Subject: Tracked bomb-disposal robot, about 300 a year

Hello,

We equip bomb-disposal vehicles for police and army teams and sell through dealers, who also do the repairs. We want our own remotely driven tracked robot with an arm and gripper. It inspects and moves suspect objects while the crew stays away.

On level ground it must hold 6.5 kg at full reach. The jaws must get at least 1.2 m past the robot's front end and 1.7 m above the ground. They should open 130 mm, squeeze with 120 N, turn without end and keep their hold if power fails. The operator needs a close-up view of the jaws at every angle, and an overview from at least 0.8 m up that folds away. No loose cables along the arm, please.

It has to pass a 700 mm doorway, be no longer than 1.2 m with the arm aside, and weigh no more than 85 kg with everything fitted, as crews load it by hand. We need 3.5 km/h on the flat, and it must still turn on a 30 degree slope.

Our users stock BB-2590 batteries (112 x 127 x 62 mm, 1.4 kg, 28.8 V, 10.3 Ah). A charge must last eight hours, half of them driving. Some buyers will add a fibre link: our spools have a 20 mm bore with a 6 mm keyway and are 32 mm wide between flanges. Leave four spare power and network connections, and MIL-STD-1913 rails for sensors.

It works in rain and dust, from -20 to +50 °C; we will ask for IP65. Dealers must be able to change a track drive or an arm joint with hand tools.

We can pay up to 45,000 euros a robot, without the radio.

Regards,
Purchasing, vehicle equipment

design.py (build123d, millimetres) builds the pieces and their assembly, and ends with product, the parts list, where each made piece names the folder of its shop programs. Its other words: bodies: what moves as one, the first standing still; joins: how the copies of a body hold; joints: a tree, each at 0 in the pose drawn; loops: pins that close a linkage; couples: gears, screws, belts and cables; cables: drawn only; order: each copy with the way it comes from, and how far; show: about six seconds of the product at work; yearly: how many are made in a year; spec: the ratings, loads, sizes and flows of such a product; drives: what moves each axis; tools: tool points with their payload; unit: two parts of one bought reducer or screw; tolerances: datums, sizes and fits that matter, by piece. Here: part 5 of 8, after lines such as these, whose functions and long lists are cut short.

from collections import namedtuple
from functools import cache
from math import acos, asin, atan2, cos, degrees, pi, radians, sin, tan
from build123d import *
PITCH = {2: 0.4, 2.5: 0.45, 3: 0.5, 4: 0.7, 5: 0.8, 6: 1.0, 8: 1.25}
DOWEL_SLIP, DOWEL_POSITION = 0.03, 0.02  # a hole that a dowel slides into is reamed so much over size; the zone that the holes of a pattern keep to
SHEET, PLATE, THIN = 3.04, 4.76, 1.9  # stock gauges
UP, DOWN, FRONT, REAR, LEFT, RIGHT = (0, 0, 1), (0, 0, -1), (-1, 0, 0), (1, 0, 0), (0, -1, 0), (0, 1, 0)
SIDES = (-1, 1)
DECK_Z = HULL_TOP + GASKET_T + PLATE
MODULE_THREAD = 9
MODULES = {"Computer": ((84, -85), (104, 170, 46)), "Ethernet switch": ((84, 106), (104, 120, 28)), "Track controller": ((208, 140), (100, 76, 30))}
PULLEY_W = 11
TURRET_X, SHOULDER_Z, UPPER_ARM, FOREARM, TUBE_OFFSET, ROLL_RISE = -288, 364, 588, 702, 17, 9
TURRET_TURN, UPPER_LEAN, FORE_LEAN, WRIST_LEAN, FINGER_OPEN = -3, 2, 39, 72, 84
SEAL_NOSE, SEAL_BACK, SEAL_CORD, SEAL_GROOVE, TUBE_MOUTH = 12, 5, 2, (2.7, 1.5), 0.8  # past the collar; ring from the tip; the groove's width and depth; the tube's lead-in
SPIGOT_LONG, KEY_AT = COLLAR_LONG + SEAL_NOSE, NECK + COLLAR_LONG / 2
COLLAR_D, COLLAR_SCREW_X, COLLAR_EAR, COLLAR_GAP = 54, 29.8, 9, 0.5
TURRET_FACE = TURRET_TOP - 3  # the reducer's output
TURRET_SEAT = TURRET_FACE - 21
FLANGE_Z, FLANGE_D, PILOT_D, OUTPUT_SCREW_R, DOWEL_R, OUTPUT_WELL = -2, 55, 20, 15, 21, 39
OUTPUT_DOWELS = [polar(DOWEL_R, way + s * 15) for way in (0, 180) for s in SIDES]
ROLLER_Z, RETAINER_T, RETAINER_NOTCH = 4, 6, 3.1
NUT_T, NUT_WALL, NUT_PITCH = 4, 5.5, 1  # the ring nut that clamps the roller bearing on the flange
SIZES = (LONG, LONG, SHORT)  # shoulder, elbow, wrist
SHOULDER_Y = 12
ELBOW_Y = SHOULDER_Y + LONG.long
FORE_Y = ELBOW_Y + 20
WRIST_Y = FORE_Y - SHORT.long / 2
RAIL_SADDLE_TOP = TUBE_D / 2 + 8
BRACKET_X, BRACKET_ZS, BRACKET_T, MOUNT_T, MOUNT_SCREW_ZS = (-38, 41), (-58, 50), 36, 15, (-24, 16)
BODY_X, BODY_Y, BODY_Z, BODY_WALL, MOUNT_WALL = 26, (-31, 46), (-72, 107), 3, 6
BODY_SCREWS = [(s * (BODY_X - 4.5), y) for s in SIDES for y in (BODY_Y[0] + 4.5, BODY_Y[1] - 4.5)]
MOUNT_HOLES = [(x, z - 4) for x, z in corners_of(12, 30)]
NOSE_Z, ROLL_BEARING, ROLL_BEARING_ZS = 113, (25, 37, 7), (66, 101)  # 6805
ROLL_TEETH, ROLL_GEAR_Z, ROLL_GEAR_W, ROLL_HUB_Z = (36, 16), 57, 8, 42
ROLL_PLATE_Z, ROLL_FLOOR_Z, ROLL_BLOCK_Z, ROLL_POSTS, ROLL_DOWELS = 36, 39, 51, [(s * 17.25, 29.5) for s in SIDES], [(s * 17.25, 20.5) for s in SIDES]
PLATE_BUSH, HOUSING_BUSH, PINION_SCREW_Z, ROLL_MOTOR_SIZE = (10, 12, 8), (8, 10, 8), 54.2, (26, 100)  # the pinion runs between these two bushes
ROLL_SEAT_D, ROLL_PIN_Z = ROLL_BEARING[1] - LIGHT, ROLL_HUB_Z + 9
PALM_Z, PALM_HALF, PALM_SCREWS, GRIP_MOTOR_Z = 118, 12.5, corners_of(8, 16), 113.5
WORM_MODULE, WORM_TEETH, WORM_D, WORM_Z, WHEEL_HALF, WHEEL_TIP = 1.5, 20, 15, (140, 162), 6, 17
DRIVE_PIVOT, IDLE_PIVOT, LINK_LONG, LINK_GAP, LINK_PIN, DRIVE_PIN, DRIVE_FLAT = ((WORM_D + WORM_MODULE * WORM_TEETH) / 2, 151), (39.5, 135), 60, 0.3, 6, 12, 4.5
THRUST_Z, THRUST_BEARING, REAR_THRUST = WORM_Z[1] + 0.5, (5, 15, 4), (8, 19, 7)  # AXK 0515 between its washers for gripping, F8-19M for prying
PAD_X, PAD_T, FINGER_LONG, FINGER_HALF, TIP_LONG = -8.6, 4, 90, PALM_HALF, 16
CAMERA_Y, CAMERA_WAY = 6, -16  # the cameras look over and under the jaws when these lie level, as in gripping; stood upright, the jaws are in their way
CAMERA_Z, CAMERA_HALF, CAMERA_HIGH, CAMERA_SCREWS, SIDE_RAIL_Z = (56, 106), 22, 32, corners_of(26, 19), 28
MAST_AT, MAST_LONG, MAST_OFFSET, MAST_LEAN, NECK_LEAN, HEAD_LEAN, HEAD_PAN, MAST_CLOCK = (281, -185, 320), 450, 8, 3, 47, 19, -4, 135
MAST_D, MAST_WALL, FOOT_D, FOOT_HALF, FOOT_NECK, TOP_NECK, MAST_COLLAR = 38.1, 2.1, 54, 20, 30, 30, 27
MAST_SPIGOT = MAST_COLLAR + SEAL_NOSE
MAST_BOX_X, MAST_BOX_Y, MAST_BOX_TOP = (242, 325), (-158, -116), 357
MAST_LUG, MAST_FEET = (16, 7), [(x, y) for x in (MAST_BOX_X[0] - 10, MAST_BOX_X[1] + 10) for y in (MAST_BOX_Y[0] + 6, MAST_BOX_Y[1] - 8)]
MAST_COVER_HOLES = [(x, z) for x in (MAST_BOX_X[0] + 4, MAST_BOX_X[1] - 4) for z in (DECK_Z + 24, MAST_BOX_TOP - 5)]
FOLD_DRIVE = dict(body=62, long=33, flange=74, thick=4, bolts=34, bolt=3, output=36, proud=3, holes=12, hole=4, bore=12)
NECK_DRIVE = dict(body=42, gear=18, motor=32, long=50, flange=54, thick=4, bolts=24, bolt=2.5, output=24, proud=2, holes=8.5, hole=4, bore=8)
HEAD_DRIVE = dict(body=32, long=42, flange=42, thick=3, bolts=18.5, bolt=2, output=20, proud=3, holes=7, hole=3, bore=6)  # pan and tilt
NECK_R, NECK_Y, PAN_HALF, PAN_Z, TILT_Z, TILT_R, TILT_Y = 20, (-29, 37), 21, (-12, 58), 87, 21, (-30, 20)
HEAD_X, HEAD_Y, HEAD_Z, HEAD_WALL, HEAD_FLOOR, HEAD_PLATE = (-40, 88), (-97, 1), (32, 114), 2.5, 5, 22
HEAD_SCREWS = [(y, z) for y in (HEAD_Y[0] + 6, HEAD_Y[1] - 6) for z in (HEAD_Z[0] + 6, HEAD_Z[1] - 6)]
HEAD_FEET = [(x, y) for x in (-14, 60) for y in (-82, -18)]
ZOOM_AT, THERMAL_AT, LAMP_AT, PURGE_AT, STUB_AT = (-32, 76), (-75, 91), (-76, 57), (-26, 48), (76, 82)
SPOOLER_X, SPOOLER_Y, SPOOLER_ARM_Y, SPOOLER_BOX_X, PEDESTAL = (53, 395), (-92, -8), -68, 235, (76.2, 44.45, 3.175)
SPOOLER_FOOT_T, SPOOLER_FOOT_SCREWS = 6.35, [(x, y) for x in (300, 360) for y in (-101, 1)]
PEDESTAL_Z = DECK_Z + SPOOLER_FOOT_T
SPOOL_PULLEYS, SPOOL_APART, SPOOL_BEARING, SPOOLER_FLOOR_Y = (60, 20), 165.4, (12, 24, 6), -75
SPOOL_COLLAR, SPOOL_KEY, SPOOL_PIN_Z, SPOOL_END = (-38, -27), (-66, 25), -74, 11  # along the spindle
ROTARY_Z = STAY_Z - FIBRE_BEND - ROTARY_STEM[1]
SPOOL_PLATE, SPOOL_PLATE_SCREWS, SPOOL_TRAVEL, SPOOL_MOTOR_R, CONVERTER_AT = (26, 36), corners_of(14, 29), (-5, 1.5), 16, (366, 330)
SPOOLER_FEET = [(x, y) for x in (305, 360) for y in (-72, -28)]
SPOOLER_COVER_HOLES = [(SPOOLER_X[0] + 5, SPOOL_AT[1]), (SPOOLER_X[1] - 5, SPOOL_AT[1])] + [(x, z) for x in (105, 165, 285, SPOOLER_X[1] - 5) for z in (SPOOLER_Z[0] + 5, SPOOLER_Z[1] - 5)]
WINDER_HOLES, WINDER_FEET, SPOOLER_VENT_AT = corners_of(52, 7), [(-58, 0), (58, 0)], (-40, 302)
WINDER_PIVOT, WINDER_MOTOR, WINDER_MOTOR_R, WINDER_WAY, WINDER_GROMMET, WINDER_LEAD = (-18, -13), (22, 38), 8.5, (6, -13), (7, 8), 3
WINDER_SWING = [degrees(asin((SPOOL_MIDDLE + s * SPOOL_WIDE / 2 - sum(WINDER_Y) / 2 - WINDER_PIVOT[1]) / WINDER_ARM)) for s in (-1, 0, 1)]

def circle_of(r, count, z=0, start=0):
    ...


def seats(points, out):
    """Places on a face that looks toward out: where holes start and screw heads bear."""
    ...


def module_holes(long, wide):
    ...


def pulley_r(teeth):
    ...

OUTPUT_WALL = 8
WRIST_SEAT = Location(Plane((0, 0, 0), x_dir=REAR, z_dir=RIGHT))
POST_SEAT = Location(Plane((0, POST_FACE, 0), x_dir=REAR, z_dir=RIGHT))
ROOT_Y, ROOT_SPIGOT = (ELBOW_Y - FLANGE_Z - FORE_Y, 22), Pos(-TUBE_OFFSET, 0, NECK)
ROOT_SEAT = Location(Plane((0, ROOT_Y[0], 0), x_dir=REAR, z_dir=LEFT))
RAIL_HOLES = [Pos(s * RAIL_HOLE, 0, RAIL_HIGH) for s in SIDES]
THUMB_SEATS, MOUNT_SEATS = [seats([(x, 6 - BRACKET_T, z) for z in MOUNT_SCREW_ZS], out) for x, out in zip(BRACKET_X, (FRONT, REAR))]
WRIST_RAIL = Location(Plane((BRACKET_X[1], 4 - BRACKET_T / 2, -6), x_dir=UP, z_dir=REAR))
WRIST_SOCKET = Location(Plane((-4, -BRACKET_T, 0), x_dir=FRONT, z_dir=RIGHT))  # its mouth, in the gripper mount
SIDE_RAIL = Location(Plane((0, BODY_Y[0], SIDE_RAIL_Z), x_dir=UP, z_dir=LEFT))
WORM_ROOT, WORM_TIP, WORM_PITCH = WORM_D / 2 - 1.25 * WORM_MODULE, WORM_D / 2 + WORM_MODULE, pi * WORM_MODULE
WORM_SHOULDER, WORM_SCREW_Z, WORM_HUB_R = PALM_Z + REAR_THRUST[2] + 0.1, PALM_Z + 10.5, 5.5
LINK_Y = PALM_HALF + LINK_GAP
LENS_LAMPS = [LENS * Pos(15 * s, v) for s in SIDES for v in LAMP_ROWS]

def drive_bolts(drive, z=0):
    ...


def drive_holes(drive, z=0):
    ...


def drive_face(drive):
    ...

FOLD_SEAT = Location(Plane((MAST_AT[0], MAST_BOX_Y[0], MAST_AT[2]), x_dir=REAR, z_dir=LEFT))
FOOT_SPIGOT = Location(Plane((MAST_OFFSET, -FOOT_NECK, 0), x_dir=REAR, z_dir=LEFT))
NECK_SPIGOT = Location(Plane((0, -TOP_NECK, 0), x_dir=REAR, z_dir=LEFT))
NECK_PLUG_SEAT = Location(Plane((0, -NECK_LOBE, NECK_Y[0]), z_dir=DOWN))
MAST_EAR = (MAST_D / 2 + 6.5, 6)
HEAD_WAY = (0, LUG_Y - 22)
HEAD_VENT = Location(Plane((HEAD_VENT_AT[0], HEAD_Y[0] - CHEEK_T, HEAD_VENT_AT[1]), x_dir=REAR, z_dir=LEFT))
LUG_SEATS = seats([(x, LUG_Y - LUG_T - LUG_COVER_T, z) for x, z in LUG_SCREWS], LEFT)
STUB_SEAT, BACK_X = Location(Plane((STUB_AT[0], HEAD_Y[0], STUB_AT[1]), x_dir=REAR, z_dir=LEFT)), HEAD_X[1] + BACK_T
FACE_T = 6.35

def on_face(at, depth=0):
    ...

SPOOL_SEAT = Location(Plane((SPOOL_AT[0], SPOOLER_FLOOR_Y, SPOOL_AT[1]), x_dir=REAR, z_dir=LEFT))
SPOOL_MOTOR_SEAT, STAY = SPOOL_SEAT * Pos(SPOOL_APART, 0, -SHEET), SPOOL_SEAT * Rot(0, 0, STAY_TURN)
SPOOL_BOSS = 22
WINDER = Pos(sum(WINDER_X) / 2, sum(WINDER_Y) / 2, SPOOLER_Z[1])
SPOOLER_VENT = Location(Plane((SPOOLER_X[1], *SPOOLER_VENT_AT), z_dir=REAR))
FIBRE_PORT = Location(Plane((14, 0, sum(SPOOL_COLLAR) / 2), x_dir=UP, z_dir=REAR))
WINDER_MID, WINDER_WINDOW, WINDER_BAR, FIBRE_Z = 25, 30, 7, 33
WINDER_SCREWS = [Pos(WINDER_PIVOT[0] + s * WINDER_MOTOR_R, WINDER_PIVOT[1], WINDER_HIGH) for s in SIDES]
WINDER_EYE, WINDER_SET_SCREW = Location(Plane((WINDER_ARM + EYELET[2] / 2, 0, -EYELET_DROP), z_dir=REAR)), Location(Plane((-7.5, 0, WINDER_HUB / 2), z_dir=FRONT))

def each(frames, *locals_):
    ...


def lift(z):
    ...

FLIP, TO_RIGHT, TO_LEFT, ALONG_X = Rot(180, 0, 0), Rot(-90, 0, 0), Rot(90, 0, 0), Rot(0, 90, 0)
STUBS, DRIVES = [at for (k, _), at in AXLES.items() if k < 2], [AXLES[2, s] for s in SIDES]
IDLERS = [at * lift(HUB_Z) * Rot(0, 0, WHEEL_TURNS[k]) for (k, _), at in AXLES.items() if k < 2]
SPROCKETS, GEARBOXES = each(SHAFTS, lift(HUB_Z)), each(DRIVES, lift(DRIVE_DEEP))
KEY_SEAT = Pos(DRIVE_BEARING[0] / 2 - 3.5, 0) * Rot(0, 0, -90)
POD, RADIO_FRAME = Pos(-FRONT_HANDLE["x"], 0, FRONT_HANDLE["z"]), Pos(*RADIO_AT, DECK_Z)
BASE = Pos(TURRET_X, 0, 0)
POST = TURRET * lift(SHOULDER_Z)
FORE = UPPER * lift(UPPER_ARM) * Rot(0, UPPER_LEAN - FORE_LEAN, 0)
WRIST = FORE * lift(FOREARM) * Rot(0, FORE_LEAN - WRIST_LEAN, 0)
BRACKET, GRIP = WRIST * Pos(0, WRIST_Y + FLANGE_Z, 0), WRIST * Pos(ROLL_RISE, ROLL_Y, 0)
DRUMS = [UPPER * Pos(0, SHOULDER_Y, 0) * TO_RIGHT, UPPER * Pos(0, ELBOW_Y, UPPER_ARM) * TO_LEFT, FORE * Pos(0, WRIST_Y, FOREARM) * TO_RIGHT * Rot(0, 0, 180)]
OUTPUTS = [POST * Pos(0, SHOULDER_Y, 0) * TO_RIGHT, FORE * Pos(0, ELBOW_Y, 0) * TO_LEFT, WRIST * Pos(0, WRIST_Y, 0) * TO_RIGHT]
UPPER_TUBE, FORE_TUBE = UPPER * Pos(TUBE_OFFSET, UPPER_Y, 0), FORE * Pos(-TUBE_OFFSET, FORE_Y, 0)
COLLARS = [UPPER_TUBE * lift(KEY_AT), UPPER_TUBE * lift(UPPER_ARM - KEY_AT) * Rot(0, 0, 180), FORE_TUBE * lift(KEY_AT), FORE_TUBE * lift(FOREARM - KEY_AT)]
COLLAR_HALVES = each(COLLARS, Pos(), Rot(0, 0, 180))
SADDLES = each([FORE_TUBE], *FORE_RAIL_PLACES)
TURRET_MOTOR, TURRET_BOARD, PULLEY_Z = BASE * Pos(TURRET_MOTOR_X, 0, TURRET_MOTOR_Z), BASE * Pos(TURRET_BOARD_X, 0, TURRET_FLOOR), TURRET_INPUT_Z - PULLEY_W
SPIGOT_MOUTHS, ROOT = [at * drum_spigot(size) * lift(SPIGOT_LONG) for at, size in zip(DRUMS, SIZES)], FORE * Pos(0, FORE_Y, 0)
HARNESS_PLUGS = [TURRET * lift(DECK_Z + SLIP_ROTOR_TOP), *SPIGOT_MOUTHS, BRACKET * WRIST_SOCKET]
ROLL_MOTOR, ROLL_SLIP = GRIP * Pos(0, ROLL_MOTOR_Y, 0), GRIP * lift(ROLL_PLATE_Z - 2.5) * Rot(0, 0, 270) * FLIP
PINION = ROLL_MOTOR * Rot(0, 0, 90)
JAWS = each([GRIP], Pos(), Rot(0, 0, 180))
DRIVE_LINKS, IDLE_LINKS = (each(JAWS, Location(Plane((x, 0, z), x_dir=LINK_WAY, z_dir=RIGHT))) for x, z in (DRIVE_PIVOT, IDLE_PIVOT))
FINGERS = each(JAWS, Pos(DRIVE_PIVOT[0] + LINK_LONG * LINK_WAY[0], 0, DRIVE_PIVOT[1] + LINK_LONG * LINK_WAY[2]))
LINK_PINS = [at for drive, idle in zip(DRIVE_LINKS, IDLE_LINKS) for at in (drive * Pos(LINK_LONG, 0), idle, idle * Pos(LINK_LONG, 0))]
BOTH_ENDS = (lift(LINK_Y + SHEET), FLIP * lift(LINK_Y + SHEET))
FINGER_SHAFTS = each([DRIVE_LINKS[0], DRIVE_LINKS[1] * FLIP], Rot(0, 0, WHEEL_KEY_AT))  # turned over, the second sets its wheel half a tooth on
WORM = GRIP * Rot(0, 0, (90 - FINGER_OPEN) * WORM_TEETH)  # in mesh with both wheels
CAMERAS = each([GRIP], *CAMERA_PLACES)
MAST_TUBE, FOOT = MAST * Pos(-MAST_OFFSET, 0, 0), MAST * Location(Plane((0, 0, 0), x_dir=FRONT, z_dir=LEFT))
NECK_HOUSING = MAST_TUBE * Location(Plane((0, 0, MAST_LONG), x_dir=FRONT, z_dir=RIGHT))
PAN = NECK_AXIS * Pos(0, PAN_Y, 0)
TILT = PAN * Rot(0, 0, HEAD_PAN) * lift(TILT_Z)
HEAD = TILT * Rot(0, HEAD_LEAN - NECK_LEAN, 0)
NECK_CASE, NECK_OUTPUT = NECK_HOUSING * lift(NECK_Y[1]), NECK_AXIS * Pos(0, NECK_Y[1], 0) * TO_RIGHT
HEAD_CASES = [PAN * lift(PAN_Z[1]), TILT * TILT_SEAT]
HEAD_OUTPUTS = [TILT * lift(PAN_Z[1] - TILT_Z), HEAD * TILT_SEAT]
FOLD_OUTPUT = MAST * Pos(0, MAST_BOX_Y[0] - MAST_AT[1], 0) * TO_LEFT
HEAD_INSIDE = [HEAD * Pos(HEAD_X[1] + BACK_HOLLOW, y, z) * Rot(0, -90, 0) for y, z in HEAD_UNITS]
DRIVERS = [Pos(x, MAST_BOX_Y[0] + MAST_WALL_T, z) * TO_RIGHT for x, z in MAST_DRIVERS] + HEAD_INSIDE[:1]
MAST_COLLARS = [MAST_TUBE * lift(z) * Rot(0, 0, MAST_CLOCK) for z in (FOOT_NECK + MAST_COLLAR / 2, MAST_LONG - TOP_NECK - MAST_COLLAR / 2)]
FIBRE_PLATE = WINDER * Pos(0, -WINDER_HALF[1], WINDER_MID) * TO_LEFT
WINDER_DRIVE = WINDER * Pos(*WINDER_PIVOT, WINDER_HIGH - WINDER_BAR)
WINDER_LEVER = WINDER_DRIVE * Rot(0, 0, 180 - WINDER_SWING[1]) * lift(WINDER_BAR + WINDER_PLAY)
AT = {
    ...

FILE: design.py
    "Output screw": each(OUTPUTS, *seats(circle_of(OUTPUT_SCREW_R, 4, FLANGE_Z - OUTPUT_WALL, 45), DOWN)),
    "Harness socket": SPIGOT_MOUTHS,
    "Harness grommet": SPIGOT_MOUTHS,
    "Harness plug": HARNESS_PLUGS,
    # Links
    "Upper tube": [UPPER_TUBE],
    "Forearm root": [ROOT],
    "Spigot O-ring": each([*SPIGOT_MOUTHS[:2], ROOT * ROOT_SPIGOT * lift(SPIGOT_LONG), SPIGOT_MOUTHS[2]], lift(-SEAL_BACK)),
    "End cap": [FORE * Pos(0, FORE_Y + ROOT_Y[1], 0) * TO_RIGHT, FOOT * lift(FOOT_HALF)],
    "Forearm tube": [FORE_TUBE],
    "Collar half": COLLAR_HALVES,
    "Collar screw": each(COLLAR_HALVES, Pos(COLLAR_SCREW_X, COLLAR_EAR) * TO_RIGHT),
    "Key screw": each(COLLARS, Pos(0, COLLAR_D / 2 - 1) * TO_RIGHT),
    "Rail saddle": SADDLES,
    "Rail": each(SADDLES, lift(RAIL_SADDLE_TOP)) + [BRACKET * WRIST_RAIL, GRIP * SIDE_RAIL],
    "Saddle screw": each(each(SADDLES, lift(RAIL_SADDLE_TOP - 5)), *RAIL_HOLES),
    "Rail screw": each([BRACKET * WRIST_RAIL * lift(-5), GRIP * SIDE_RAIL * lift(-5)], *RAIL_HOLES),
    # Wrist and gripper
    "Wrist bracket": [BRACKET],
    "Wrist socket": [BRACKET * WRIST_SOCKET],
    "Gripper mount": [BRACKET],
    "Mount screw": each([BRACKET], *MOUNT_SEATS),

    "Thumb screw": each([BRACKET], *THUMB_SEATS),
    "Body screw": each([BRACKET], *seats([(ROLL_RISE + x, -BRACKET_T, z) for x, z in MOUNT_HOLES], RIGHT)),
    "Gripper body": [GRIP],
    "Gripper video encoder": [GRIP * Pos(0, BODY_Y[0] + BODY_WALL, -28) * TO_RIGHT],
    "Gripper fuse block": [GRIP * Pos(BODY_WALL - BODY_X, 0, -28) * Rot(0, 90, 0) * Rot(0, 0, 90)],
    "Gripper cover": [GRIP],
    "Gripper cover screw": each([GRIP], *seats([(x, y, BODY_Z[0] - SHEET) for x, y in BODY_SCREWS], DOWN)),
    "Roll housing": [GRIP],
    "Nose screw": [GRIP * Pos(x, y, NOSE_Z - 2) for x, y in BODY_SCREWS],
    "Roll bearing inner ring": each([GRIP], *map(lift, ROLL_BEARING_ZS)),
    "Roll bearing outer ring": each([GRIP], *map(lift, ROLL_BEARING_ZS)),
    "Roll seal": [GRIP * lift(NOSE_Z - 4.5)],
    "Roll spindle": [GRIP],
    "Roll gear": [GRIP],
    "Gear pin": each(JAWS, Pos(11.3, 0, ROLL_PIN_Z) * ALONG_X),
    "Roll encoder": [GRIP * lift(ROLL_FLOOR_Z)],
    "Roll encoder ring": [GRIP * lift(ROLL_HUB_Z - 1.5)],
    "Roll plate": [GRIP],
    "Roll dowel": [GRIP * Pos(x, y, ROLL_BEARING_ZS[0] - 5) for x, y in ROLL_DOWELS],
    "Rear pinion bush": [ROLL_MOTOR * lift(ROLL_BLOCK_Z - PLATE_BUSH[2])],
    "Front pinion bush": [ROLL_MOTOR * lift(ROLL_BEARING_ZS[0])],
    "Roll plate screw": each([GRIP], *seats([(x, y, ROLL_PLATE_Z) for x, y in ROLL_POSTS], DOWN)),
    "Roll motor": [ROLL_MOTOR * lift(ROLL_PLATE_Z)],
    "Roll motor shaft": [PINION * lift(ROLL_PLATE_Z)],
    "Roll motor screw": [ROLL_MOTOR * Pos(s * 10, 0, ROLL_BLOCK_Z) for s in SIDES],
    "Roll pinion": [PINION],
    "Small set screw": [PINION * Pos(6.5, 0, PINION_SCREW_Z) * ALONG_X, WORM * Pos(5.5, 0, WORM_SCREW_Z) * ALONG_X],
    "Roll slip ring": [ROLL_SLIP],
    "Roll slip ring rotor": [GRIP * lift(ROLL_HUB_Z - 23.5)],
    "Roll slip ring screw": each([ROLL_SLIP], *seats(circle_of(9, 3), UP)),
    "Grip motor": [GRIP * lift(GRIP_MOTOR_Z)],
    "Grip motor shaft": [WORM * lift(GRIP_MOTOR_Z)],
    "Grip motor screw": each([GRIP], *seats(circle_of(8.5, 3, PALM_Z - 2.2), UP)),
    "Worm": [WORM],
    "Thrust cage": [WORM * lift(THRUST_Z)],
    "Thrust race": [GRIP * lift(THRUST_Z + THRUST_BEARING[2] - 1)],
    "Rear thrust cage": [WORM * lift(PALM_Z + 2)],
    "Rear thrust race": [GRIP * lift(PALM_Z)],
    "Palm": [GRIP],
    "Palm screw": [GRIP * Pos(x, y, PALM_Z + 5) for x, y in PALM_SCREWS],
    "Worm wheel": FINGER_SHAFTS,
    "Finger shaft": FINGER_SHAFTS,
    "Wheel key": each(FINGER_SHAFTS, Pos(DRIVE_PIN / 2 - 2.5, 0, -WHEEL_HALF) * Rot(0, 0, -90)),
    "Wheel cap": each([GRIP], *seats([(s * DRIVE_PIVOT[0], PALM_HALF, DRIVE_PIVOT[1]) for s in (1, -1)], RIGHT)),
    "Drive link": each(DRIVE_LINKS, lift(LINK_Y), FLIP * lift(LINK_Y)),
    "Idle link": each(IDLE_LINKS, lift(LINK_Y), FLIP * lift(LINK_Y)),
    "Link pin": LINK_PINS,
    "Link screw": each(LINK_PINS, *BOTH_ENDS),
    "Shaft washer": each(DRIVE_LINKS, *BOTH_ENDS),
    "Shaft screw": each(each(DRIVE_LINKS, *BOTH_ENDS), lift(1)),
    "Finger": FINGERS,
    "Finger pad": FINGERS,
    "Finger tip": FINGERS,
    "Lead bush": each(CAMERAS, Pos(0, CAMERA_WAY)) + [HEAD * Pos(*HEAD_WAY, HEAD_PLATE) * FLIP],
    "Camera case": CAMERAS,
    "Gripper camera": CAMERAS,
    "Gripper lamp": each(each(CAMERAS, *LENS_LAMPS), lift(-2.6)),
    "Camera screw": each(CAMERAS, *[Pos(u, v, 3) for u, v in CAMERA_SCREWS]),
    # Mast
    "Mast base": [Pos()],
    "Mast base screw": [Pos(x, y, DECK_Z + MAST_LUG[1]) for x, y in MAST_FEET],
    "Mast cover": [Pos()],
    "Mast cover screw": seats([(x, MAST_BOX_Y[1], z) for x, z in MAST_COVER_HOLES], RIGHT),
    "Fold actuator": [FOLD_SEAT],
    "Fold actuator output": [FOLD_OUTPUT],
    "Fold actuator screw": each([FOLD_SEAT], *drive_bolts(FOLD_DRIVE, 1.5)),
    "Mast foot": [FOOT],
    "Foot screw": each([FOLD_OUTPUT], *drive_holes(FOLD_DRIVE, drive_face(FOLD_DRIVE) + 5)),
    "Mast tube": [MAST_TUBE * Rot(0, 0, MAST_CLOCK)],
    "Mast collar": MAST_COLLARS,
    "Mast collar screw": each(MAST_COLLARS, Pos(*MAST_EAR) * TO_RIGHT),
    "Mast key screw": each(MAST_COLLARS, Pos(0, MAST_D / 2 + 1.9) * TO_RIGHT),
    "Neck housing": [NECK_HOUSING],
    "Mast O-ring": each([FOOT * FOOT_SPIGOT, NECK_HOUSING * NECK_SPIGOT], lift(MAST_SPIGOT - SEAL_BACK)),
    "Neck plug": [NECK_HOUSING * NECK_PLUG_SEAT],
    "Neck actuator": [NECK_CASE],
    "Neck actuator output": [NECK_OUTPUT],
    "Neck actuator screw": each([NECK_CASE], *drive_bolts(NECK_DRIVE, 1.5)),
    "Neck output screw": each([NECK_OUTPUT], *drive_holes(NECK_DRIVE, drive_face(NECK_DRIVE) + 4)),
    "Head actuator": HEAD_CASES,
    "Head actuator output": HEAD_OUTPUTS,
    "Head actuator screw": each(HEAD_CASES, *drive_bolts(HEAD_DRIVE, 1.5)),
    "Head output screw": each(HEAD_OUTPUTS, *drive_holes(HEAD_DRIVE, drive_face(HEAD_DRIVE) + 4)),
    "Servo driver": DRIVERS,
    "Pan housing": [PAN],
    "Pan slip ring": [HEAD_CASES[0] * lift(-HEAD_DRIVE["long"])],
    "Pan slip ring rotor": [HEAD_OUTPUTS[0] * lift(-56)],
    "Tilt housing": [TILT],
    "Pan housing plug": each([PAN * TO_RIGHT], *drive_holes(NECK_DRIVE, PAN_HALF - 4)),  # they close the holes that a driver reaches the output screws through
    "Blanking plug": each([TILT], *drive_holes(HEAD_DRIVE, HEAD_DRIVE["body"] / 2 + 0.3)),
    "Head bracket": [HEAD],
    "Lug cover": [HEAD],
    "Lug cover screw": each([HEAD], *LUG_SEATS),
    "Head screw": each([HEAD], *seats([(x, y, HEAD_PLATE + 5) for x, y in HEAD_FEET], DOWN)),
    "Head shell": [HEAD],
    "Head face": [HEAD],
    "Head back": [HEAD],
    "Head plate screw": each([HEAD], *[on_face(at) for at in HEAD_SCREWS]),
    "Head back screw": each([HEAD], *seats([(BACK_X, y, z) for y, z in HEAD_SCREWS], REAR)),
    "Purge screw": each([HEAD], *seats([(BACK_X, *PURGE_AT)], REAR)),
    "Head vent": [HEAD * HEAD_VENT],
    "Stub antenna": [HEAD * STUB_SEAT],
    "Zoom camera": [HEAD * on_face(ZOOM_AT, FACE_T)],
    "Thermal camera": [HEAD * on_face(THERMAL_AT, FACE_T)],
    "Zoom window": [HEAD * on_face(ZOOM_AT, 3)],
    "Thermal window": [HEAD * on_face(THERMAL_AT, 3)],
    "Head lamp": [HEAD * on_face(LAMP_AT, FACE_T)],
    "Head video encoder": HEAD_INSIDE[1:],
    # Fibre spooler
    "Pedestal": [lift(PEDESTAL_Z)],
    "Pedestal spacer": [Pos(x, y, PEDESTAL_Z + PEDESTAL[2]) for x, y in SPOOLER_FEET],
    "Spooler housing": [Pos()],
    "Spooler screw": seats([(x, y, DECK_Z) for x, y in SPOOLER_FEET], DOWN),
    "Spooler foot": [lift(DECK_Z)],
    "Spooler foot screw": [Pos(x, y, PEDESTAL_Z) for x, y in SPOOLER_FOOT_SCREWS],
    "Spooler cover": [Pos()],
    "Spooler cover screw": seats([(x, SPOOLER_Y[0] - THIN, z) for x, z in SPOOLER_COVER_HOLES], LEFT),
    "Spool bearing inner ring": each([SPOOL_SEAT], lift(-SPOOL_BEARING[2]), lift(-SPOOL_BOSS)),
    "Spool bearing outer ring": each([SPOOL_SEAT], lift(-SPOOL_BEARING[2]), lift(-SPOOL_BOSS)),
    "Spool spindle": [SPOOL_SEAT],
    "Spool key": [SPOOL_SEAT * KEY_SEAT * lift(SPOOL_KEY[0])],
    "Spool pin": [SPOOL_SEAT * lift(SPOOL_PIN_Z) * FLIP],
    "Fibre socket": [SPOOL_SEAT * FIBRE_PORT],
    "Rotary joint": [SPOOL_SEAT * lift(ROTARY_Z)],
    "Rotary joint stem": [STAY * lift(ROTARY_Z)],
    "Spooler vent": [SPOOLER_VENT],
    "Media converter": [Pos(CONVERTER_AT[0], SPOOLER_Y[1] - 4, CONVERTER_AT[1]) * TO_LEFT],
    "Spool shim": [SPOOL_SEAT],
    "Spool pulley": [SPOOL_SEAT * lift(2)],
    "Spool motor": [SPOOL_MOTOR_SEAT],
    "Spool motor shaft": [SPOOL_MOTOR_SEAT],
    "Spool motor screw": [SPOOL_MOTOR_SEAT * Pos(p) for p in circle_of(SPOOL_MOTOR_R, 4, SHEET, 45)],
    "Spool motor plate": [SPOOL_MOTOR_SEAT],
    "Spool plate screw": [SPOOL_MOTOR_SEAT * Pos(x, y, SHEET) for x, y in SPOOL_PLATE_SCREWS],
    "Spool motor pulley": [SPOOL_SEAT * Pos(SPOOL_APART, 0, 2)],
    "Spool belt": [SPOOL_SEAT * lift(2)],
    "Fibre frame": [WINDER],
    "Frame screw": [WINDER * Pos(x, y, 10) for x, y in WINDER_FEET],
    "Fibre plate": [FIBRE_PLATE],
    "Fibre plate screw": [FIBRE_PLATE * Pos(x, z - 4, THIN) for x, z in WINDER_HOLES],
    "Fibre guide": [FIBRE_PLATE],
    "Fibre guide screw": [FIBRE_PLATE * Pos(WINDER_WINDOW + 6, z, THIN) for z in (-6, 6)],
    "Winder motor": [WINDER_DRIVE],
    "Winder motor shaft": [WINDER_DRIVE * Rot(0, 0, -WINDER_SWING[1])],
    "Winder motor screw": each([WINDER * lift(-2.2)], *WINDER_SCREWS),
    "Winder arm": [WINDER_LEVER],
    "Winder set screw": [WINDER_LEVER * WINDER_SET_SCREW],
    "Winder eyelet": [WINDER_LEVER * WINDER_EYE],
    "Winder grommet": [WINDER * Pos(*WINDER_WAY, -WINDER_GROMMET[1])],
}


# ======================================================== Materials, bought units and the words of the product
ALLOY, STRONG, BENT, PROFILE, CAST = (f"aluminium {grade}" for grade in ("6061-T6", "7075-T6", "5052-H32", "6063-T6", "A356"))
STAINLESS, TOUGH, NYLON = "stainless steel 303", "alloy steel 42CrMo4", "PA6-GF30"  # castings are aged to T6, and the 42CrMo4 is bought toughened
SPONGE = "foam"  # closed-cell silicone sponge
GREY, OLIVE, SLATE, TAN, BLACK = "#85837d paint", "#6c6b66 paint", "#5b5c5f paint", "#b3ab99 paint", "#202022 paint"
GREY_ANODISED, BLACK_ANODISED = "#85837d anodised aluminium", "#202022 anodised aluminium"
STEEL, LINK_GREY, WHEEL_GREY = "bright steel", "grey steel", "#3a3e48 plastic"

TRACK_DRIVE = "brushless motor 28.8 V 500 W, 3500 rpm, with planetary gearbox 40 to 1, power-off brake 2 N m, Hall sensors and encoder"
TURRET_GEAR = "strain wave reducer, hollow unit 25 with piloted output flange, 100 to 1, 67 N m, bore 29"
TURRET_SERVO = "flat brushless servo motor 24 V 100 W, 0.45 N m, with power-off brake and encoder"
TURRET_RINGS, ROLL_RINGS = "capsule slip ring 22, 18 ways, 10 A, Ethernet", "capsule slip ring 12.5, 6 ways, 2 A"
TURRET_ANGLE = "absolute magnetic ring encoder 22, bore 12, 14 bit, 18 to 36 V, CAN"
# Catalogue cups, teeth and ratings; the cup is ordered with a bore of 23, and the ring 76 across, with two pilots and its holes on a 70 circle, since the shell backs it
JOINT_GEAR = "strain wave reducer, high-torque component set 25 with full-length cup, 160 to 1, 87 N m at 2000 rpm, 140 N m mean, 229 N m peak, 408 N m momentary"
WRIST_GEAR = "strain wave reducer, component set 25 with short cup, 160 to 1, 47 N m, 123 N m peak"
JOINT_MOTOR = "frameless torque motor 64 x 20, bore 36, 24 V, 1.25 N m, 3.4 N m peak, Hall sensors"
WRIST_MOTOR = "frameless torque motor 64 x 12, bore 36, 24 V, 0.7 N m, 2 N m peak, Hall sensors"
JOINT_BRAKE = "permanent-magnet power-off brake 24 V 6 W, 1.4 N m, hollow, its armature on a leaf spring and hub"
JOINT_ENCODER = "dual inductive ring encoder 34 x 6.5, bores 11.2 and 17, absolute, 17 bit on each ring, gap 0.2 to 0.8, 3.3 V, SPI on a flat tail"
ROTOR_BALLS = "thin ball bearing 6702, 15 x 21 x 4, 0.9 kN"
THRUST_BALLS = "thrust ball bearing F8-19M, 8 x 19 x 7, 3.9 kN"
NEEDLES = "needle thrust bearing AXK 0515 with two washers, 5 x 15 x 4, 9 kN"
ROLLERS = "crossed roller bearing RB4510, 45 x 70 x 10, 8.6 kN, 11.3 kN static"  # 320 N m of tilt: 2.2 g sideways on the raised and loaded arm
WRIST_ROLLERS = "slim crossed roller bearing 50 x 66 x 8, 4.9 kN"
ROLL_SERVO = "planetary gear motor 26 mm, 18 to 36 V 20 W, 300 to 1, 4.5 N m, with power-off brake, encoder and CAN driver"
ROLL_ANGLE = "absolute magnetic ring encoder 30, bore 22, 12 bit, 5 V"
GRIP_SERVO = "planetary gear motor 22 mm, 18 to 36 V 25 W, 109 to 1, 2 N m, 3 N m peak, with encoder and terminated CAN driver"
FOLD_SERVO = "hollow servo actuator 62 mm, strain wave size 17 with short cup, 100 to 1, 18 to 36 V 20 W, 35 N m peak, 20 N m rated, with brake, absolute encoder and CAN driver"
NECK_SERVO = "hollow servo actuator 42 mm, strain wave size 11, 100 to 1, 24 V 12 W, 5 N m, 11 N m peak, 25 N m momentary, with brake and absolute encoder"
HEAD_SERVO = "hollow servo actuator 32 mm, strain wave size 8, 100 to 1, 24 V 8 W, 2.4 N m, 4.8 N m peak, with brake and absolute encoder"
PAN_SLIP = "capsule slip ring 12.5 with drive tube, 12 ways, 2 A, Ethernet"
VIDEO_UNIT = "two-channel video encoder with lamp output, fed by PoE, gives 12 V 10 W"
SOCKET, PLUG = "sealed circular socket, power and Ethernet, 10 A, M16 x 1", "keyed circular plug with boot, 10 A"
SPOOL_SERVO = "gear motor 42 mm, 18 to 36 V 15 W, 0.5 N m, with encoder and CAN driver"
WINDER_SERVO = "sealed gear motor 22 mm, 18 to 36 V 2 W, 200 to 1, 0.3 N m, with absolute output encoder and CAN driver"
OPTICAL_JOINT = "single-mode optical rotary joint, 7 x 20, with bend-insensitive pigtails, the stem's in a steel elbow of radius 10"
BREATHER = "pressure vent M6 with membrane"


def made(folder, material, finish):
    return {"folder": folder, "material": material, "finish": finish}


def standard(name):
    return {"bought": name, **({"finish": STEEL} if name.startswith("ISO") else {})}


def unit(name, grams, finish, material="aluminium", threads=()):
    return {"bought": name, "grams": grams, "finish": finish, "material": material, **({"threads": threads} if threads else {})}


def spring_pin(d, long):
    return unit(f"slotted spring pin {d} x {long}, ISO 8752", round(0.0039 * d * d * long, 1), "blackened steel", "spring steel")


def hard_pin(d, long):
    # Its hole is reamed 0.01 under size, and the whole interference is drawn on the pin
    return unit(f"hardened dowel pin {d} m6 x {long}, steel, ISO 8734", round(0.0062 * d * d * long, 1), STEEL, "bearing steel")


def seal(name, grams):
    return unit(name, grams, "black rubber", "rubber NBR")


def spot(at):
    return [round(v, 3) for v in at.position]


def heading(at, way=UP):
    return [round(v, 6) for v in (at * Pos(way)).position - at.position]


def tapped(places, d, depth, pitch=None):
    return [{"male": False, "d": d, "pitch": pitch or PITCH[d], "from": spot(at), "to": spot(at * lift(-depth))} for at in places]


def stem(d, long, pitch=None):
    return [{"male": True, "d": d, "pitch": pitch or PITCH[d], "from": [0, 0, 0], "to": [0, 0, -long]}]


def nut_thread(size, male):
    top = size.cup_z if male else NUT_T
    return [{"male": male, "d": size.bearing[0], "pitch": NUT_PITCH, "from": [0, 0, top], "to": [0, 0, top - NUT_T - 1.5 * NUT_PITCH * male]}]


def module(name, grams, kind):
    return unit(name, grams, "#44464a paint", threads=tapped(module_holes(*MODULES[kind][1][:2]), 4, MODULE_THREAD))


def pulley(teeth, bore, grams):
    return unit(f"timing pulley HTD 3M, {teeth} teeth, 9 wide, bore {bore}", grams, "aluminium", threads=tapped(seats([(pulley_r(teeth), 0, PULLEY_W / 2)], REAR), 3, pulley_r(teeth) - bore / 2))


def numbers(name, share):
    """Which copies of a piece a share (k, n) means: the k-th of n equal parts."""
    size = len(AT[name]) // share[1]
    return range(share[0] * size, (share[0] + 1) * size)


def copies(names, share=(0, 1)):
    return [f"{name}-{i + 1}" for name in names.split(", ") for i in numbers(name, share)]


def pairs(first, second, how):
    """Joins between two pieces, copy by copy; the one with fewer copies takes several of the other."""
    a, b = copies(first), copies(second)
    return [[a[i * len(a) // max(len(a), len(b))], b[i * len(b) // max(len(a), len(b))], how] for i in range(max(len(a), len(b)))]


def hinge(name, on, moves, at, way=UP, span=None, **words):
    return {"name": name, "type": "hinge", "on": on, "moves": moves, "at": spot(at), "axis": heading(at, way), **({"range": span} if span else {}), **words}


def first(names, share=(0, 1)):
    return [{"put": copies(names, share)}]


def fit(names, share=(0, 1), way=UP, travel=30):
    """Steps that put the copies in from their own direction way; those that come the same way share a step."""
    steps = {}
    for name in names.split(", "):
        for i, lead in zip(numbers(name, share), numbers(names.split(", ")[0], share)):
            steps.setdefault(tuple(heading(AT[names.split(", ")[0]][lead], way)), []).append(f"{name}-{i + 1}")
    return [{"put": put, "from": list(side), "travel": travel} for side, put in steps.items()]


def steer(name, number, *moves):
    """A step that leads one copy in along several moves, given from its place outward in its own frame."""
    at = AT[name][number]
    return [{"put": [f"{name}-{number + 1}"], "path": [heading(at, move) for move in moves]}]


def bearing(name, share=(0, 1), way=UP, travel=30):
    return fit(f"{name} inner ring, {name} outer ring", share, way, travel)


def aside(name, steps, frame=None, way=UP, travel=60):
    """A group that is built on the bench and then put in."""
    return [{"group": name, "steps": [step for run in steps for step in run]}, {"put": [f"@{name}"], **({"from": heading(frame, way), "travel": travel} if frame else {})}]


def screwed_on(steps, lead, frame):
    """The last of the steps turns about the frame's axis as it goes."""
    return [*steps[:-1], {**steps[-1], "lead": lead, "at": spot(frame)}]


# ---- What moves as one
SIDE_NAMES, IDLER_NAMES, JOINT_NAMES, JAW_NAMES = ("left", "right"), ("left front", "left middle", "right front", "right middle"), ("shoulder", "elbow", "wrist"), ("upper", "lower")


SIZED = ("Output flange, Cable tube, Output bearing inner ring, Output bearing outer ring, Gear case, Bearing retainer, Retainer screw, Bearing nut, Flexspline, Circular spline, Wave generator, "
         "Motor sleeve, Sleeve screw, Stator, Windings, Rotor, Rotor shaft, Joint shell").split(", ")  # the wrist has its own


def own(names, k):
    """The names of such pieces in pitch joint k, and which share of their copies it has."""
    if names.split(", ")[0] not in SIZED:
        return names, (k, 3)
    return (names, (k, 2)) if k < 2 else (", ".join(f"Wrist {name.lower()}" for name in names.split(", ")), (0, 1))


def in_joint(names, k):
    return [copy for name in names.split(", ") for copy in copies(*own(name, k))]


def joint_pairs(first, second, how):
    return [[copy, in_joint(second, k)[0], how] for k in range(3) for copy in in_joint(first, k)]


def drum_side(k):
    return in_joint("Output bearing outer ring, Gear case, Bearing retainer, Retainer screw, Output seal, Spline pin, Circular spline, Motor sleeve, Sleeve screw, Rear bearing outer ring, Stator, Windings, "
                    "Brake, Brake spacer, Encoder stator, Board screw, Shell O-ring, Joint shell, Shell screw, Harness socket, Harness grommet", k) + copies("Servo board", (k, 4)) + copies("Harness plug", (k + 1, 5))


def output_side(k):
    return in_joint("Output flange, Cable tube, Output bearing inner ring, Front bearing outer ring, Bearing nut, Cup pin, Flexspline, Flexspline screw, Output encoder ring, Output dowel, Output screw", k)


def head_drive(k):
    return copies("Head actuator, Head actuator screw", (k, 2))


def head_output(k):
    return copies("Head actuator output, Head output screw", (k, 2))


COLLAR_PIECES = "Collar half, Collar screw, Key screw, Spigot O-ring"
BODIES = {
    "hull": copies("Hull pan"),
    **{f"{side} sprocket": copies("Drive shaft, Drive circlip, Drive key, Hub key, Drive bearing inner ring, Track gearbox output, Drive hub, Sprocket half, Sprocket bolt, Sprocket nut, Thrust washer, Linch pin", (k, 2))
       for k, side in enumerate(SIDE_NAMES)},
    **{f"{side} track rotor": copies("Track motor rotor", (k, 2)) for k, side in enumerate(SIDE_NAMES)},
    **{f"{name} wheel": copies("Idler hub, Idler half, Idler bolt, Idler nut, Idler bearing outer ring", (k, 4)) for k, name in enumerate(IDLER_NAMES)},
    "turret": copies("Turret reducer output, Shoulder post, Post screw, Post dowel, Drive bush, Post cover, Post cover screw, Turret slip ring rotor, Turret encoder ring") + copies("Harness plug", (0, 5)) + output_side(0),
    "turret input": copies("Turret reducer input, Turret pulley, Pulley screw"),
    "turret rotor": copies("Turret motor shaft, Motor pulley") + copies("Pulley set screw", (0, 3)),
    "upper arm": copies("Upper tube") + drum_side(0) + drum_side(1) + copies(COLLAR_PIECES, (0, 2)),
    "forearm": copies("Forearm tube, Forearm root, Rail saddle, Saddle screw") + output_side(1) + drum_side(2) + copies(COLLAR_PIECES, (1, 2)) + copies("Rail")[:4] + copies("End cap", (0, 2)),
    **{f"{name} rotor": in_joint("Rotor shaft, Rotor, Wave generator, Front bearing inner ring, Rear bearing inner ring, Brake hub, Brake spring, Brake armature, Motor encoder ring", k) for k, name in enumerate(JOINT_NAMES)},
    "wrist": copies("Wrist bracket, Gripper mount, Mount screw, Thumb screw, Body screw, Gripper body, Gripper cover, Gripper cover screw, Roll housing, Nose screw, Roll bearing outer ring, Roll seal, Roll plate, Roll dowel, "
                    "Roll plate screw, Rear pinion bush, Front pinion bush, Roll encoder, Roll motor, Roll motor screw, Roll slip ring, Roll slip ring screw, Gripper video encoder, Gripper fuse block, "
                    "Camera case, Gripper camera, Gripper lamp, Camera screw, Rail screw")
    + output_side(2) + copies("Lead bush")[:2] + copies("Rail", (2, 3)) + copies("Wrist socket") + copies("Harness plug", (4, 5)),
    "roll pinion": copies("Roll motor shaft, Roll pinion") + copies("Small set screw", (0, 2)),
    "palm": copies("Palm, Palm screw, Wheel cap, Thrust race, Rear thrust race, Roll spindle, Roll bearing inner ring, Roll gear, Gear pin, Roll encoder ring, Roll slip ring rotor, Grip motor, Grip motor screw"),
    "worm": copies("Worm, Thrust cage, Rear thrust cage, Grip motor shaft") + copies("Small set screw", (1, 2)),
    **{f"{name} drive link": copies("Drive link, Worm wheel, Finger shaft, Wheel key, Shaft washer, Shaft screw", (k, 2)) + copies("Link pin, Link screw", (3 * k, 6)) for k, name in enumerate(JAW_NAMES)},
    **{f"{name} idle link": copies("Idle link", (k, 2)) + copies("Link pin, Link screw", (3 * k + 1, 6)) + copies("Link pin, Link screw", (3 * k + 2, 6)) for k, name in enumerate(JAW_NAMES)},
    **{f"{name} finger": copies("Finger, Finger pad, Finger tip", (k, 2)) for k, name in enumerate(JAW_NAMES)},
    "mast": copies("Mast tube, Fold actuator output, Mast foot, Foot screw, Mast collar, Mast collar screw, Mast key screw, Mast O-ring, Neck housing, Neck plug, Neck actuator, Neck actuator screw") + copies("End cap", (1, 2)),
    "neck": copies("Pan housing, Pan slip ring, Pan housing plug, Neck actuator output, Neck output screw") + head_drive(0),
    "knuckle": copies("Tilt housing, Pan slip ring rotor, Blanking plug") + head_output(0) + head_drive(1),
    "head": copies("Head bracket, Head screw, Head shell, Head face, Head back, Head plate screw, Head back screw, Zoom camera, Thermal camera, Zoom window, Thermal window, Head lamp, Purge screw, Head vent, Stub antenna")
    + head_output(1) + copies("Lug cover, Lug cover screw, Head video encoder") + copies("Lead bush, Servo driver", (2, 3)),
    "spool": copies("Spool spindle, Spool key, Spool pin, Fibre socket, Rotary joint, Spool bearing inner ring, Spool shim, Spool pulley") + copies("Pulley set screw", (1, 3)),
    "spool rotor": copies("Spool motor shaft, Spool motor pulley") + copies("Pulley set screw", (2, 3)),
    "winder": copies("Winder arm, Winder motor shaft, Winder set screw, Winder eyelet"),
}

FINGER_SHUT = degrees(acos((-PAD_X - DRIVE_PIVOT[0]) / LINK_LONG)) - 90
GRIP_TURN = round((FINGER_OPEN + FINGER_SHUT - 0.2) * WORM_TEETH)

JOINTS = [
    *[hinge(f"{side} track", "hull", f"{side} sprocket", Pos(DRIVES[k].position), LEFT) for k, side in enumerate(SIDE_NAMES)],
    *[hinge(f"{side} track rotor", "hull", f"{side} track rotor", Pos(GEARBOXES[k].position), LEFT) for k, side in enumerate(SIDE_NAMES)],
    *[hinge(f"{name} wheel", "hull", f"{name} wheel", Pos(IDLERS[k].position), LEFT) for k, name in enumerate(IDLER_NAMES)],
    hinge("turret", "hull", "turret", BASE * lift(TURRET_FACE)),
    hinge("turret input", "hull", "turret input", BASE * lift(TURRET_SEAT)),
    hinge("turret rotor", "hull", "turret rotor", TURRET_MOTOR),
    hinge("shoulder", "turret", "upper arm", POST * Pos(0, SHOULDER_Y + ROLLER_Z, 0), LEFT, [-94 - UPPER_LEAN, 116 - UPPER_LEAN], after={"turret": -TURRET_TURN}),
    hinge("elbow", "upper arm", "forearm", FORE * Pos(0, ELBOW_Y - ROLLER_Z, 0), LEFT, [-130 - FORE_LEAN + UPPER_LEAN, 170 - FORE_LEAN + UPPER_LEAN]),
    hinge("wrist", "forearm", "wrist", WRIST * Pos(0, WRIST_Y + ROLLER_Z, 0), LEFT, [-100 - WRIST_LEAN + FORE_LEAN, 100 - WRIST_LEAN + FORE_LEAN]),
    *[hinge(f"{name} rotor", on, f"{name} rotor", DRUMS[k] * lift(SIZES[k].rear_z), way) for k, (name, on, way) in enumerate(zip(JOINT_NAMES, ("upper arm", "upper arm", "forearm"), (DOWN, UP, DOWN)))],
    hinge("roll", "wrist", "palm", GRIP * lift(ROLL_BEARING_ZS[1])),
    hinge("roll pinion", "wrist", "roll pinion", ROLL_MOTOR * lift(ROLL_PLATE_Z)),
    hinge("grip", "palm", "worm", GRIP * lift(WORM_Z[1]), UP, [0, GRIP_TURN]),
    *[joint for k, name in enumerate(JAW_NAMES) for joint in (
        hinge(f"{name} drive link", "palm", f"{name} drive link", DRIVE_LINKS[k], DOWN),
        hinge(f"{name} idle link", "palm", f"{name} idle link", IDLE_LINKS[k], DOWN),
        hinge(f"{name} finger", f"{name} drive link", f"{name} finger", FINGERS[k], RIGHT))],
    hinge("mast fold", "hull", "mast", FOLD_OUTPUT, UP, [MAST_LEAN - 45, MAST_LEAN + 90]),
    hinge("neck", "mast", "neck", NECK_OUTPUT, DOWN, [NECK_LEAN - MAST_LEAN - 110, NECK_LEAN - MAST_LEAN + 90]),
    hinge("pan", "neck", "knuckle", HEAD_OUTPUTS[0]),
    hinge("tilt", "knuckle", "head", HEAD_OUTPUTS[1], DOWN, [NECK_LEAN - HEAD_LEAN - 55, NECK_LEAN - HEAD_LEAN + 90], after={"neck": NECK_LEAN - MAST_LEAN, "pan": -HEAD_PAN}),
    hinge("spool", "hull", "spool", SPOOL_SEAT),
    hinge("spool rotor", "hull", "spool rotor", SPOOL_MOTOR_SEAT),
    hinge("level winder", "hull", "winder", WINDER_DRIVE, DOWN, [round(angle - WINDER_SWING[1], 1) for angle in WINDER_SWING[::2]]),
]


# ---- Close positions: each pattern of dowel holes is reamed on the mill in one set-up
def dowel_holes(face, points, into=DOWN):
    return {"features": [{"at": spot(face * Pos(x, y) * Pos(2 * Vector(into))), "position": DOWEL_POSITION} for x, y in points]}


TOLERANCES = {
    "Output flange": dowel_holes(lift(FLANGE_Z), OUTPUT_DOWELS, UP),
    "Wrist output flange": dowel_holes(lift(FLANGE_Z), OUTPUT_DOWELS, UP),
    "Shoulder post": dowel_holes(POST_SEAT, OUTPUT_DOWELS),
    "Forearm root": dowel_holes(ROOT_SEAT, OUTPUT_DOWELS),
    "Wrist bracket": dowel_holes(WRIST_SEAT, OUTPUT_DOWELS),
    "Roll housing": dowel_holes(lift(ROLL_BEARING_ZS[0]), ROLL_DOWELS, UP),
    "Roll plate": dowel_holes(lift(ROLL_BEARING_ZS[0]), ROLL_DOWELS),
}


# ---- Order of assembly
def pitch_joint(k):
    """A joint is built and tested as a cartridge with its two pigtails: the plug of one goes down the cable tube, the socket of the other through the shell's hole as this slides on."""
    start, put = lambda name: first(*own(name, k)), lambda names, *move: fit(*own(names, k), *move)
    rings = lambda name, *move: put(f"{name} inner ring, {name} outer ring", *move)
    rotor = [start("Rotor shaft"), put("Rotor", DOWN, 70)]
    motor = [start("Motor sleeve"), rings("Rear bearing", UP, 40), put("Stator, Windings", UP, 40), aside(f"rotor {k + 1}", rotor, DRUMS[k], UP, 80), put("Wave generator", DOWN, 50),
             rings("Front bearing", DOWN, 10)]  # pressed on flush with the shaft's end, while its other end stands on the anvil
    return [start("Output flange"), put("Cable tube", UP, 20), put("Output dowel", DOWN, 10), rings("Output bearing", UP, 90), put("Bearing nut", UP, 90), put("Gear case", UP, 90),
            put("Bearing retainer", DOWN), put("Retainer screw"), put("Output seal", DOWN), put("Flexspline", UP, 90), put("Cup pin", UP, 50), put("Flexspline screw"),
            put("Circular spline", UP, 60), put("Spline pin", UP, 20), aside(f"motor {k + 1}", motor, DRUMS[k], UP, 90), put("Sleeve screw", UP, 50), put("Brake hub, Brake spring, Brake armature"), put("Motor encoder ring"),
            put("Output encoder ring"), put("Brake spacer"), put("Brake"), put("Encoder stator"), fit("Servo board", (k, 4)), put("Board screw"), put("Shell O-ring", UP, 90), put("Joint shell", UP, 90), put("Shell screw"),
            aside(f"socket {k + 1}", [start("Harness grommet"), put("Harness socket", DOWN)], SPIGOT_MOUTHS[k], UP, 30), fit("Spigot O-ring", (k + k // 2, 4), travel=15),
            fit("Harness plug", (k + 1, 5))]  # a link's lead has slack to hang out of its tube, and is plugged in before the spigot enters


def collar(k):
    return [step for run in (fit("Collar half", (2 * k, 8), RIGHT), fit("Collar half", (2 * k + 1, 8), RIGHT), fit("Key screw", (k, 4)), fit("Collar screw", (k, 4))) for step in run]


def track_drive(k):
    one = (k, 2)
    return [first("Drive housing", one), bearing("Drive bearing", (2 * k, 4), DOWN), bearing("Drive bearing", (2 * k + 1, 4)), fit("Drive seal", one), fit("Drive shaft", one, UP, 100), fit("Drive circlip", one, DOWN, 40),
            fit("Drive key, Hub key", one, RIGHT, 10), fit("Track gearbox, Track gearbox output, Track motor stator, Track motor rotor, Track brake, Track encoder", one, DOWN, 40), fit("Gearbox screw", one, UP, 60), fit("Drive O-ring", one, DOWN, 200)]


def sprocket(k):
    return [first("Drive hub", (k, 2)), fit("Sprocket half", (k, 2)), fit("Sprocket bolt", (k, 2)), fit("Sprocket nut", (k, 2))]


def idler(k):
    one = (k, 4)
    return [first("Idler hub", one), bearing("Idler bearing", (2 * k, 8)), fit("Axle spacer", one, DOWN, 50), bearing("Idler bearing", (2 * k + 1, 8)), fit("Idler half", one, UP, 60), fit("Idler bolt", one), fit("Idler nut", one)]


def band(name):
    # An endless belt is slipped over its wheels while their tensioner is slack
    return [{"put": [name], "in_place": "wound"}]


def finger_drive(k):
    return aside(f"finger drive {k + 1}", [first("Finger shaft", (k, 2)), fit("Wheel key", (k, 2), RIGHT, 10), fit("Worm wheel", (k, 2))], GRIP, RIGHT, 35)


def jaw(k):
    one = (k, 2)
    near = lambda name, j: fit(name, (2 * k + j, 4))
    return [step for run in (fit("Link pin", (3 * k + 1, 6)), near("Drive link", 0), near("Idle link", 0), fit("Link pin", (3 * k, 6), DOWN),
                             fit("Link pin", (3 * k + 2, 6), DOWN), aside(f"finger {k + 1}", [first("Finger", one), fit("Finger pad", one, FRONT), fit("Finger tip", one, FRONT)], FINGERS[k], LEFT, 40),
                             near("Drive link", 1), near("Idle link", 1), fit("Link screw", one), fit("Shaft washer", one), fit("Shaft screw", one)) for step in run]


def actuator(name, share=(0, 1)):
    return fit(f"{name} actuator, {name} actuator output", share, UP, 60) + fit(f"{name} actuator screw", share)


TURRET_STEPS = [
    first("Turret housing"), fit("Turret reducer, Turret reducer output, Turret reducer input", way=DOWN, travel=75), fit("Reducer screw", travel=60), fit("Turret pulley", way=DOWN), fit("Pulley screw"),
    aside("turret motor", [first("Motor plate"), fit("Turret motor, Turret motor shaft"), fit("Turret motor screw"), fit("Motor pulley", way=DOWN), fit("Pulley set screw", (0, 3))], BASE, DOWN, 70),
    band("Turret belt-1"), fit("Motor plate screw"),
    aside("turret base", [first("Turret base"), fit("Turret bush"), fit("Turret slip ring, Turret slip ring rotor", way=DOWN, travel=120), fit("Slip ring screw"), fit("Turret encoder, Turret encoder ring", travel=80),
                           fit("Turret board spacer"), fit("Servo board", (3, 4)), fit("Turret board screw")], BASE, DOWN, 120),
    fit("Turret base screw"), fit("Post dowel"), aside("post", [first("Shoulder post"), fit("Drive bush", way=DOWN)], BASE, UP, 50), fit("Post screw", travel=14)]
ROLL_STEPS = [
    first("Roll housing"), bearing("Roll bearing", (0, 2), DOWN), bearing("Roll bearing", (1, 2)), fit("Roll seal"), fit("Front pinion bush", way=DOWN), fit("Roll dowel", way=DOWN),
    aside("spindle", [first("Roll spindle"), fit("Grip motor, Grip motor shaft", way=DOWN, travel=90), fit("Grip motor screw")], GRIP, UP, 75), fit("Roll gear", way=DOWN), fit("Gear pin"),
    aside("roll drive", [first("Roll plate"), fit("Rear pinion bush"), fit("Roll encoder, Roll encoder ring"), fit("Roll motor, Roll motor shaft", way=DOWN), fit("Roll motor screw"), fit("Roll pinion"), fit("Small set screw", (0, 2))], GRIP, DOWN, 40),
    fit("Roll plate screw", travel=45), fit("Roll slip ring, Roll slip ring rotor"), fit("Roll slip ring screw")]
PALM_STEPS = [first("Palm"), fit("Thrust cage, Thrust race", way=DOWN, travel=60), finger_drive(0), finger_drive(1), fit("Wheel cap", travel=15)]
GRIPPER_STEPS = [
    first("Gripper body"), steer("Gripper video encoder", 0, (0, 0, 2), (0, 75, 0)), steer("Gripper fuse block", 0, (0, 0, 2), (0, 75, 0)), fit("Gripper mount", way=RIGHT), fit("Body screw"), fit("Wrist socket"),
    aside("roll", ROLL_STEPS, GRIP, UP, 170), fit("Nose screw"), fit("Gripper cover", way=DOWN), fit("Gripper cover screw"),
    fit("Rail", (5, 6)), fit("Rail screw", (1, 2)), fit("Lead bush", (0, 3)), fit("Lead bush", (1, 3)),
    *[aside(f"camera {k + 1}", [first("Camera case", (k, 2)), steer("Gripper camera", k, (0, -5, 0), (0, 0, -35)), fit("Gripper lamp", (k, 2))], CAMERAS[k]) for k in range(2)], fit("Camera screw"),
    fit("Rear thrust cage, Rear thrust race"), fit("Worm"), fit("Small set screw", (1, 2)), screwed_on(aside("palm", PALM_STEPS, GRIP), WORM_PITCH, GRIP), fit("Palm screw", travel=10), jaw(0), jaw(1), fit("Harness plug", (4, 5))]  # the wrist's lead has slack, and is plugged in before the gripper slides on
HEAD_STEPS = [
    first("Head shell"), aside("head face", [first("Head face"), fit("Zoom camera", way=DOWN), fit("Thermal camera", way=DOWN), fit("Head lamp", way=DOWN), fit("Zoom window"), fit("Thermal window")], HEAD, FRONT, 100),
    fit("Head plate screw"), aside("head back", [first("Head back"), fit("Servo driver", (2, 3)), fit("Head video encoder")], HEAD, REAR), fit("Head back screw"),
    fit("Purge screw"), fit("Stub antenna"), fit("Head bracket", way=DOWN), fit("Head screw", travel=16), fit("Head vent"), fit("Lead bush", (2, 3), travel=8)]
SPOOLER_STEPS = [
    first("Spooler housing"), bearing("Spool bearing", (0, 2)), bearing("Spool bearing", (1, 2), DOWN), fit("Spool spindle", way=DOWN, travel=45), fit("Spool shim"), fit("Spool pulley"), fit("Pulley set screw", (1, 3)),
    fit("Spool key", way=RIGHT, travel=10), fit("Spool pin", way=REAR, travel=40), fit("Fibre socket", travel=10), fit("Rotary joint, Rotary joint stem"), fit("Media converter", travel=85),
    aside("spool motor", [first("Spool motor plate"), fit("Spool motor, Spool motor shaft", way=DOWN), fit("Spool motor screw"), fit("Spool motor pulley"), fit("Pulley set screw", (2, 3))], SPOOL_SEAT, UP, 80),
    band("Spool belt-1"), fit("Spool plate screw"), fit("Spooler cover", way=LEFT), fit("Spooler cover screw"), fit("Spooler vent"), fit("Winder grommet"), fit("Fibre frame"), fit("Frame screw", travel=65),
    fit("Winder motor, Winder motor shaft", way=LEFT), fit("Winder motor screw"), aside("winder arm", [first("Winder arm"), fit("Winder eyelet")], WINDER), fit("Winder set screw"),
    aside("fibre guide", [first("Fibre plate"), fit("Fibre guide", way=DOWN), fit("Fibre guide screw")], FIBRE_PLATE), fit("Fibre plate screw"),
    fit("Pedestal", way=DOWN), fit("Cable bush", (2, 3), travel=8), fit("Pedestal spacer", (0, 2), FRONT), fit("Pedestal spacer", (1, 2), REAR), fit("Spooler foot", way=DOWN), fit("Spooler screw", travel=65)]
DECK_STEPS = [
    first("Deck"), fit("Handle saddle"), fit("Front handle"), fit("Rear handle"), fit("Handle insert", travel=45), *[fit("Handle screw", (k, 4), travel=55) for k in range(3)], fit("Handle nut"),
    [{"put": copies("Handle clip"), "in_place": "opened"}],
    aside("speaker", [first("Speaker bracket"), fit("Speaker"), fit("Speaker screw")], POD, DOWN, 80), fit("Clip screw"), fit("Clip nut"), fit("Main switch"), fit("Socket"),
    fit("Radio"), fit("Radio screw", travel=70), fit("Arm cradle"), fit("Cradle screw"), fit("Cable bush", (0, 3), travel=8), fit("Cable bush", (1, 3), travel=8),
    aside("mast base", [first("Mast base"), fit("Fold actuator, Fold actuator output", travel=40), fit("Fold actuator screw"), fit("Servo driver", (0, 3)), fit("Servo driver", (1, 3)),
                        fit("Mast cover", way=RIGHT), fit("Mast cover screw")], BASE), fit("Mast base screw")]
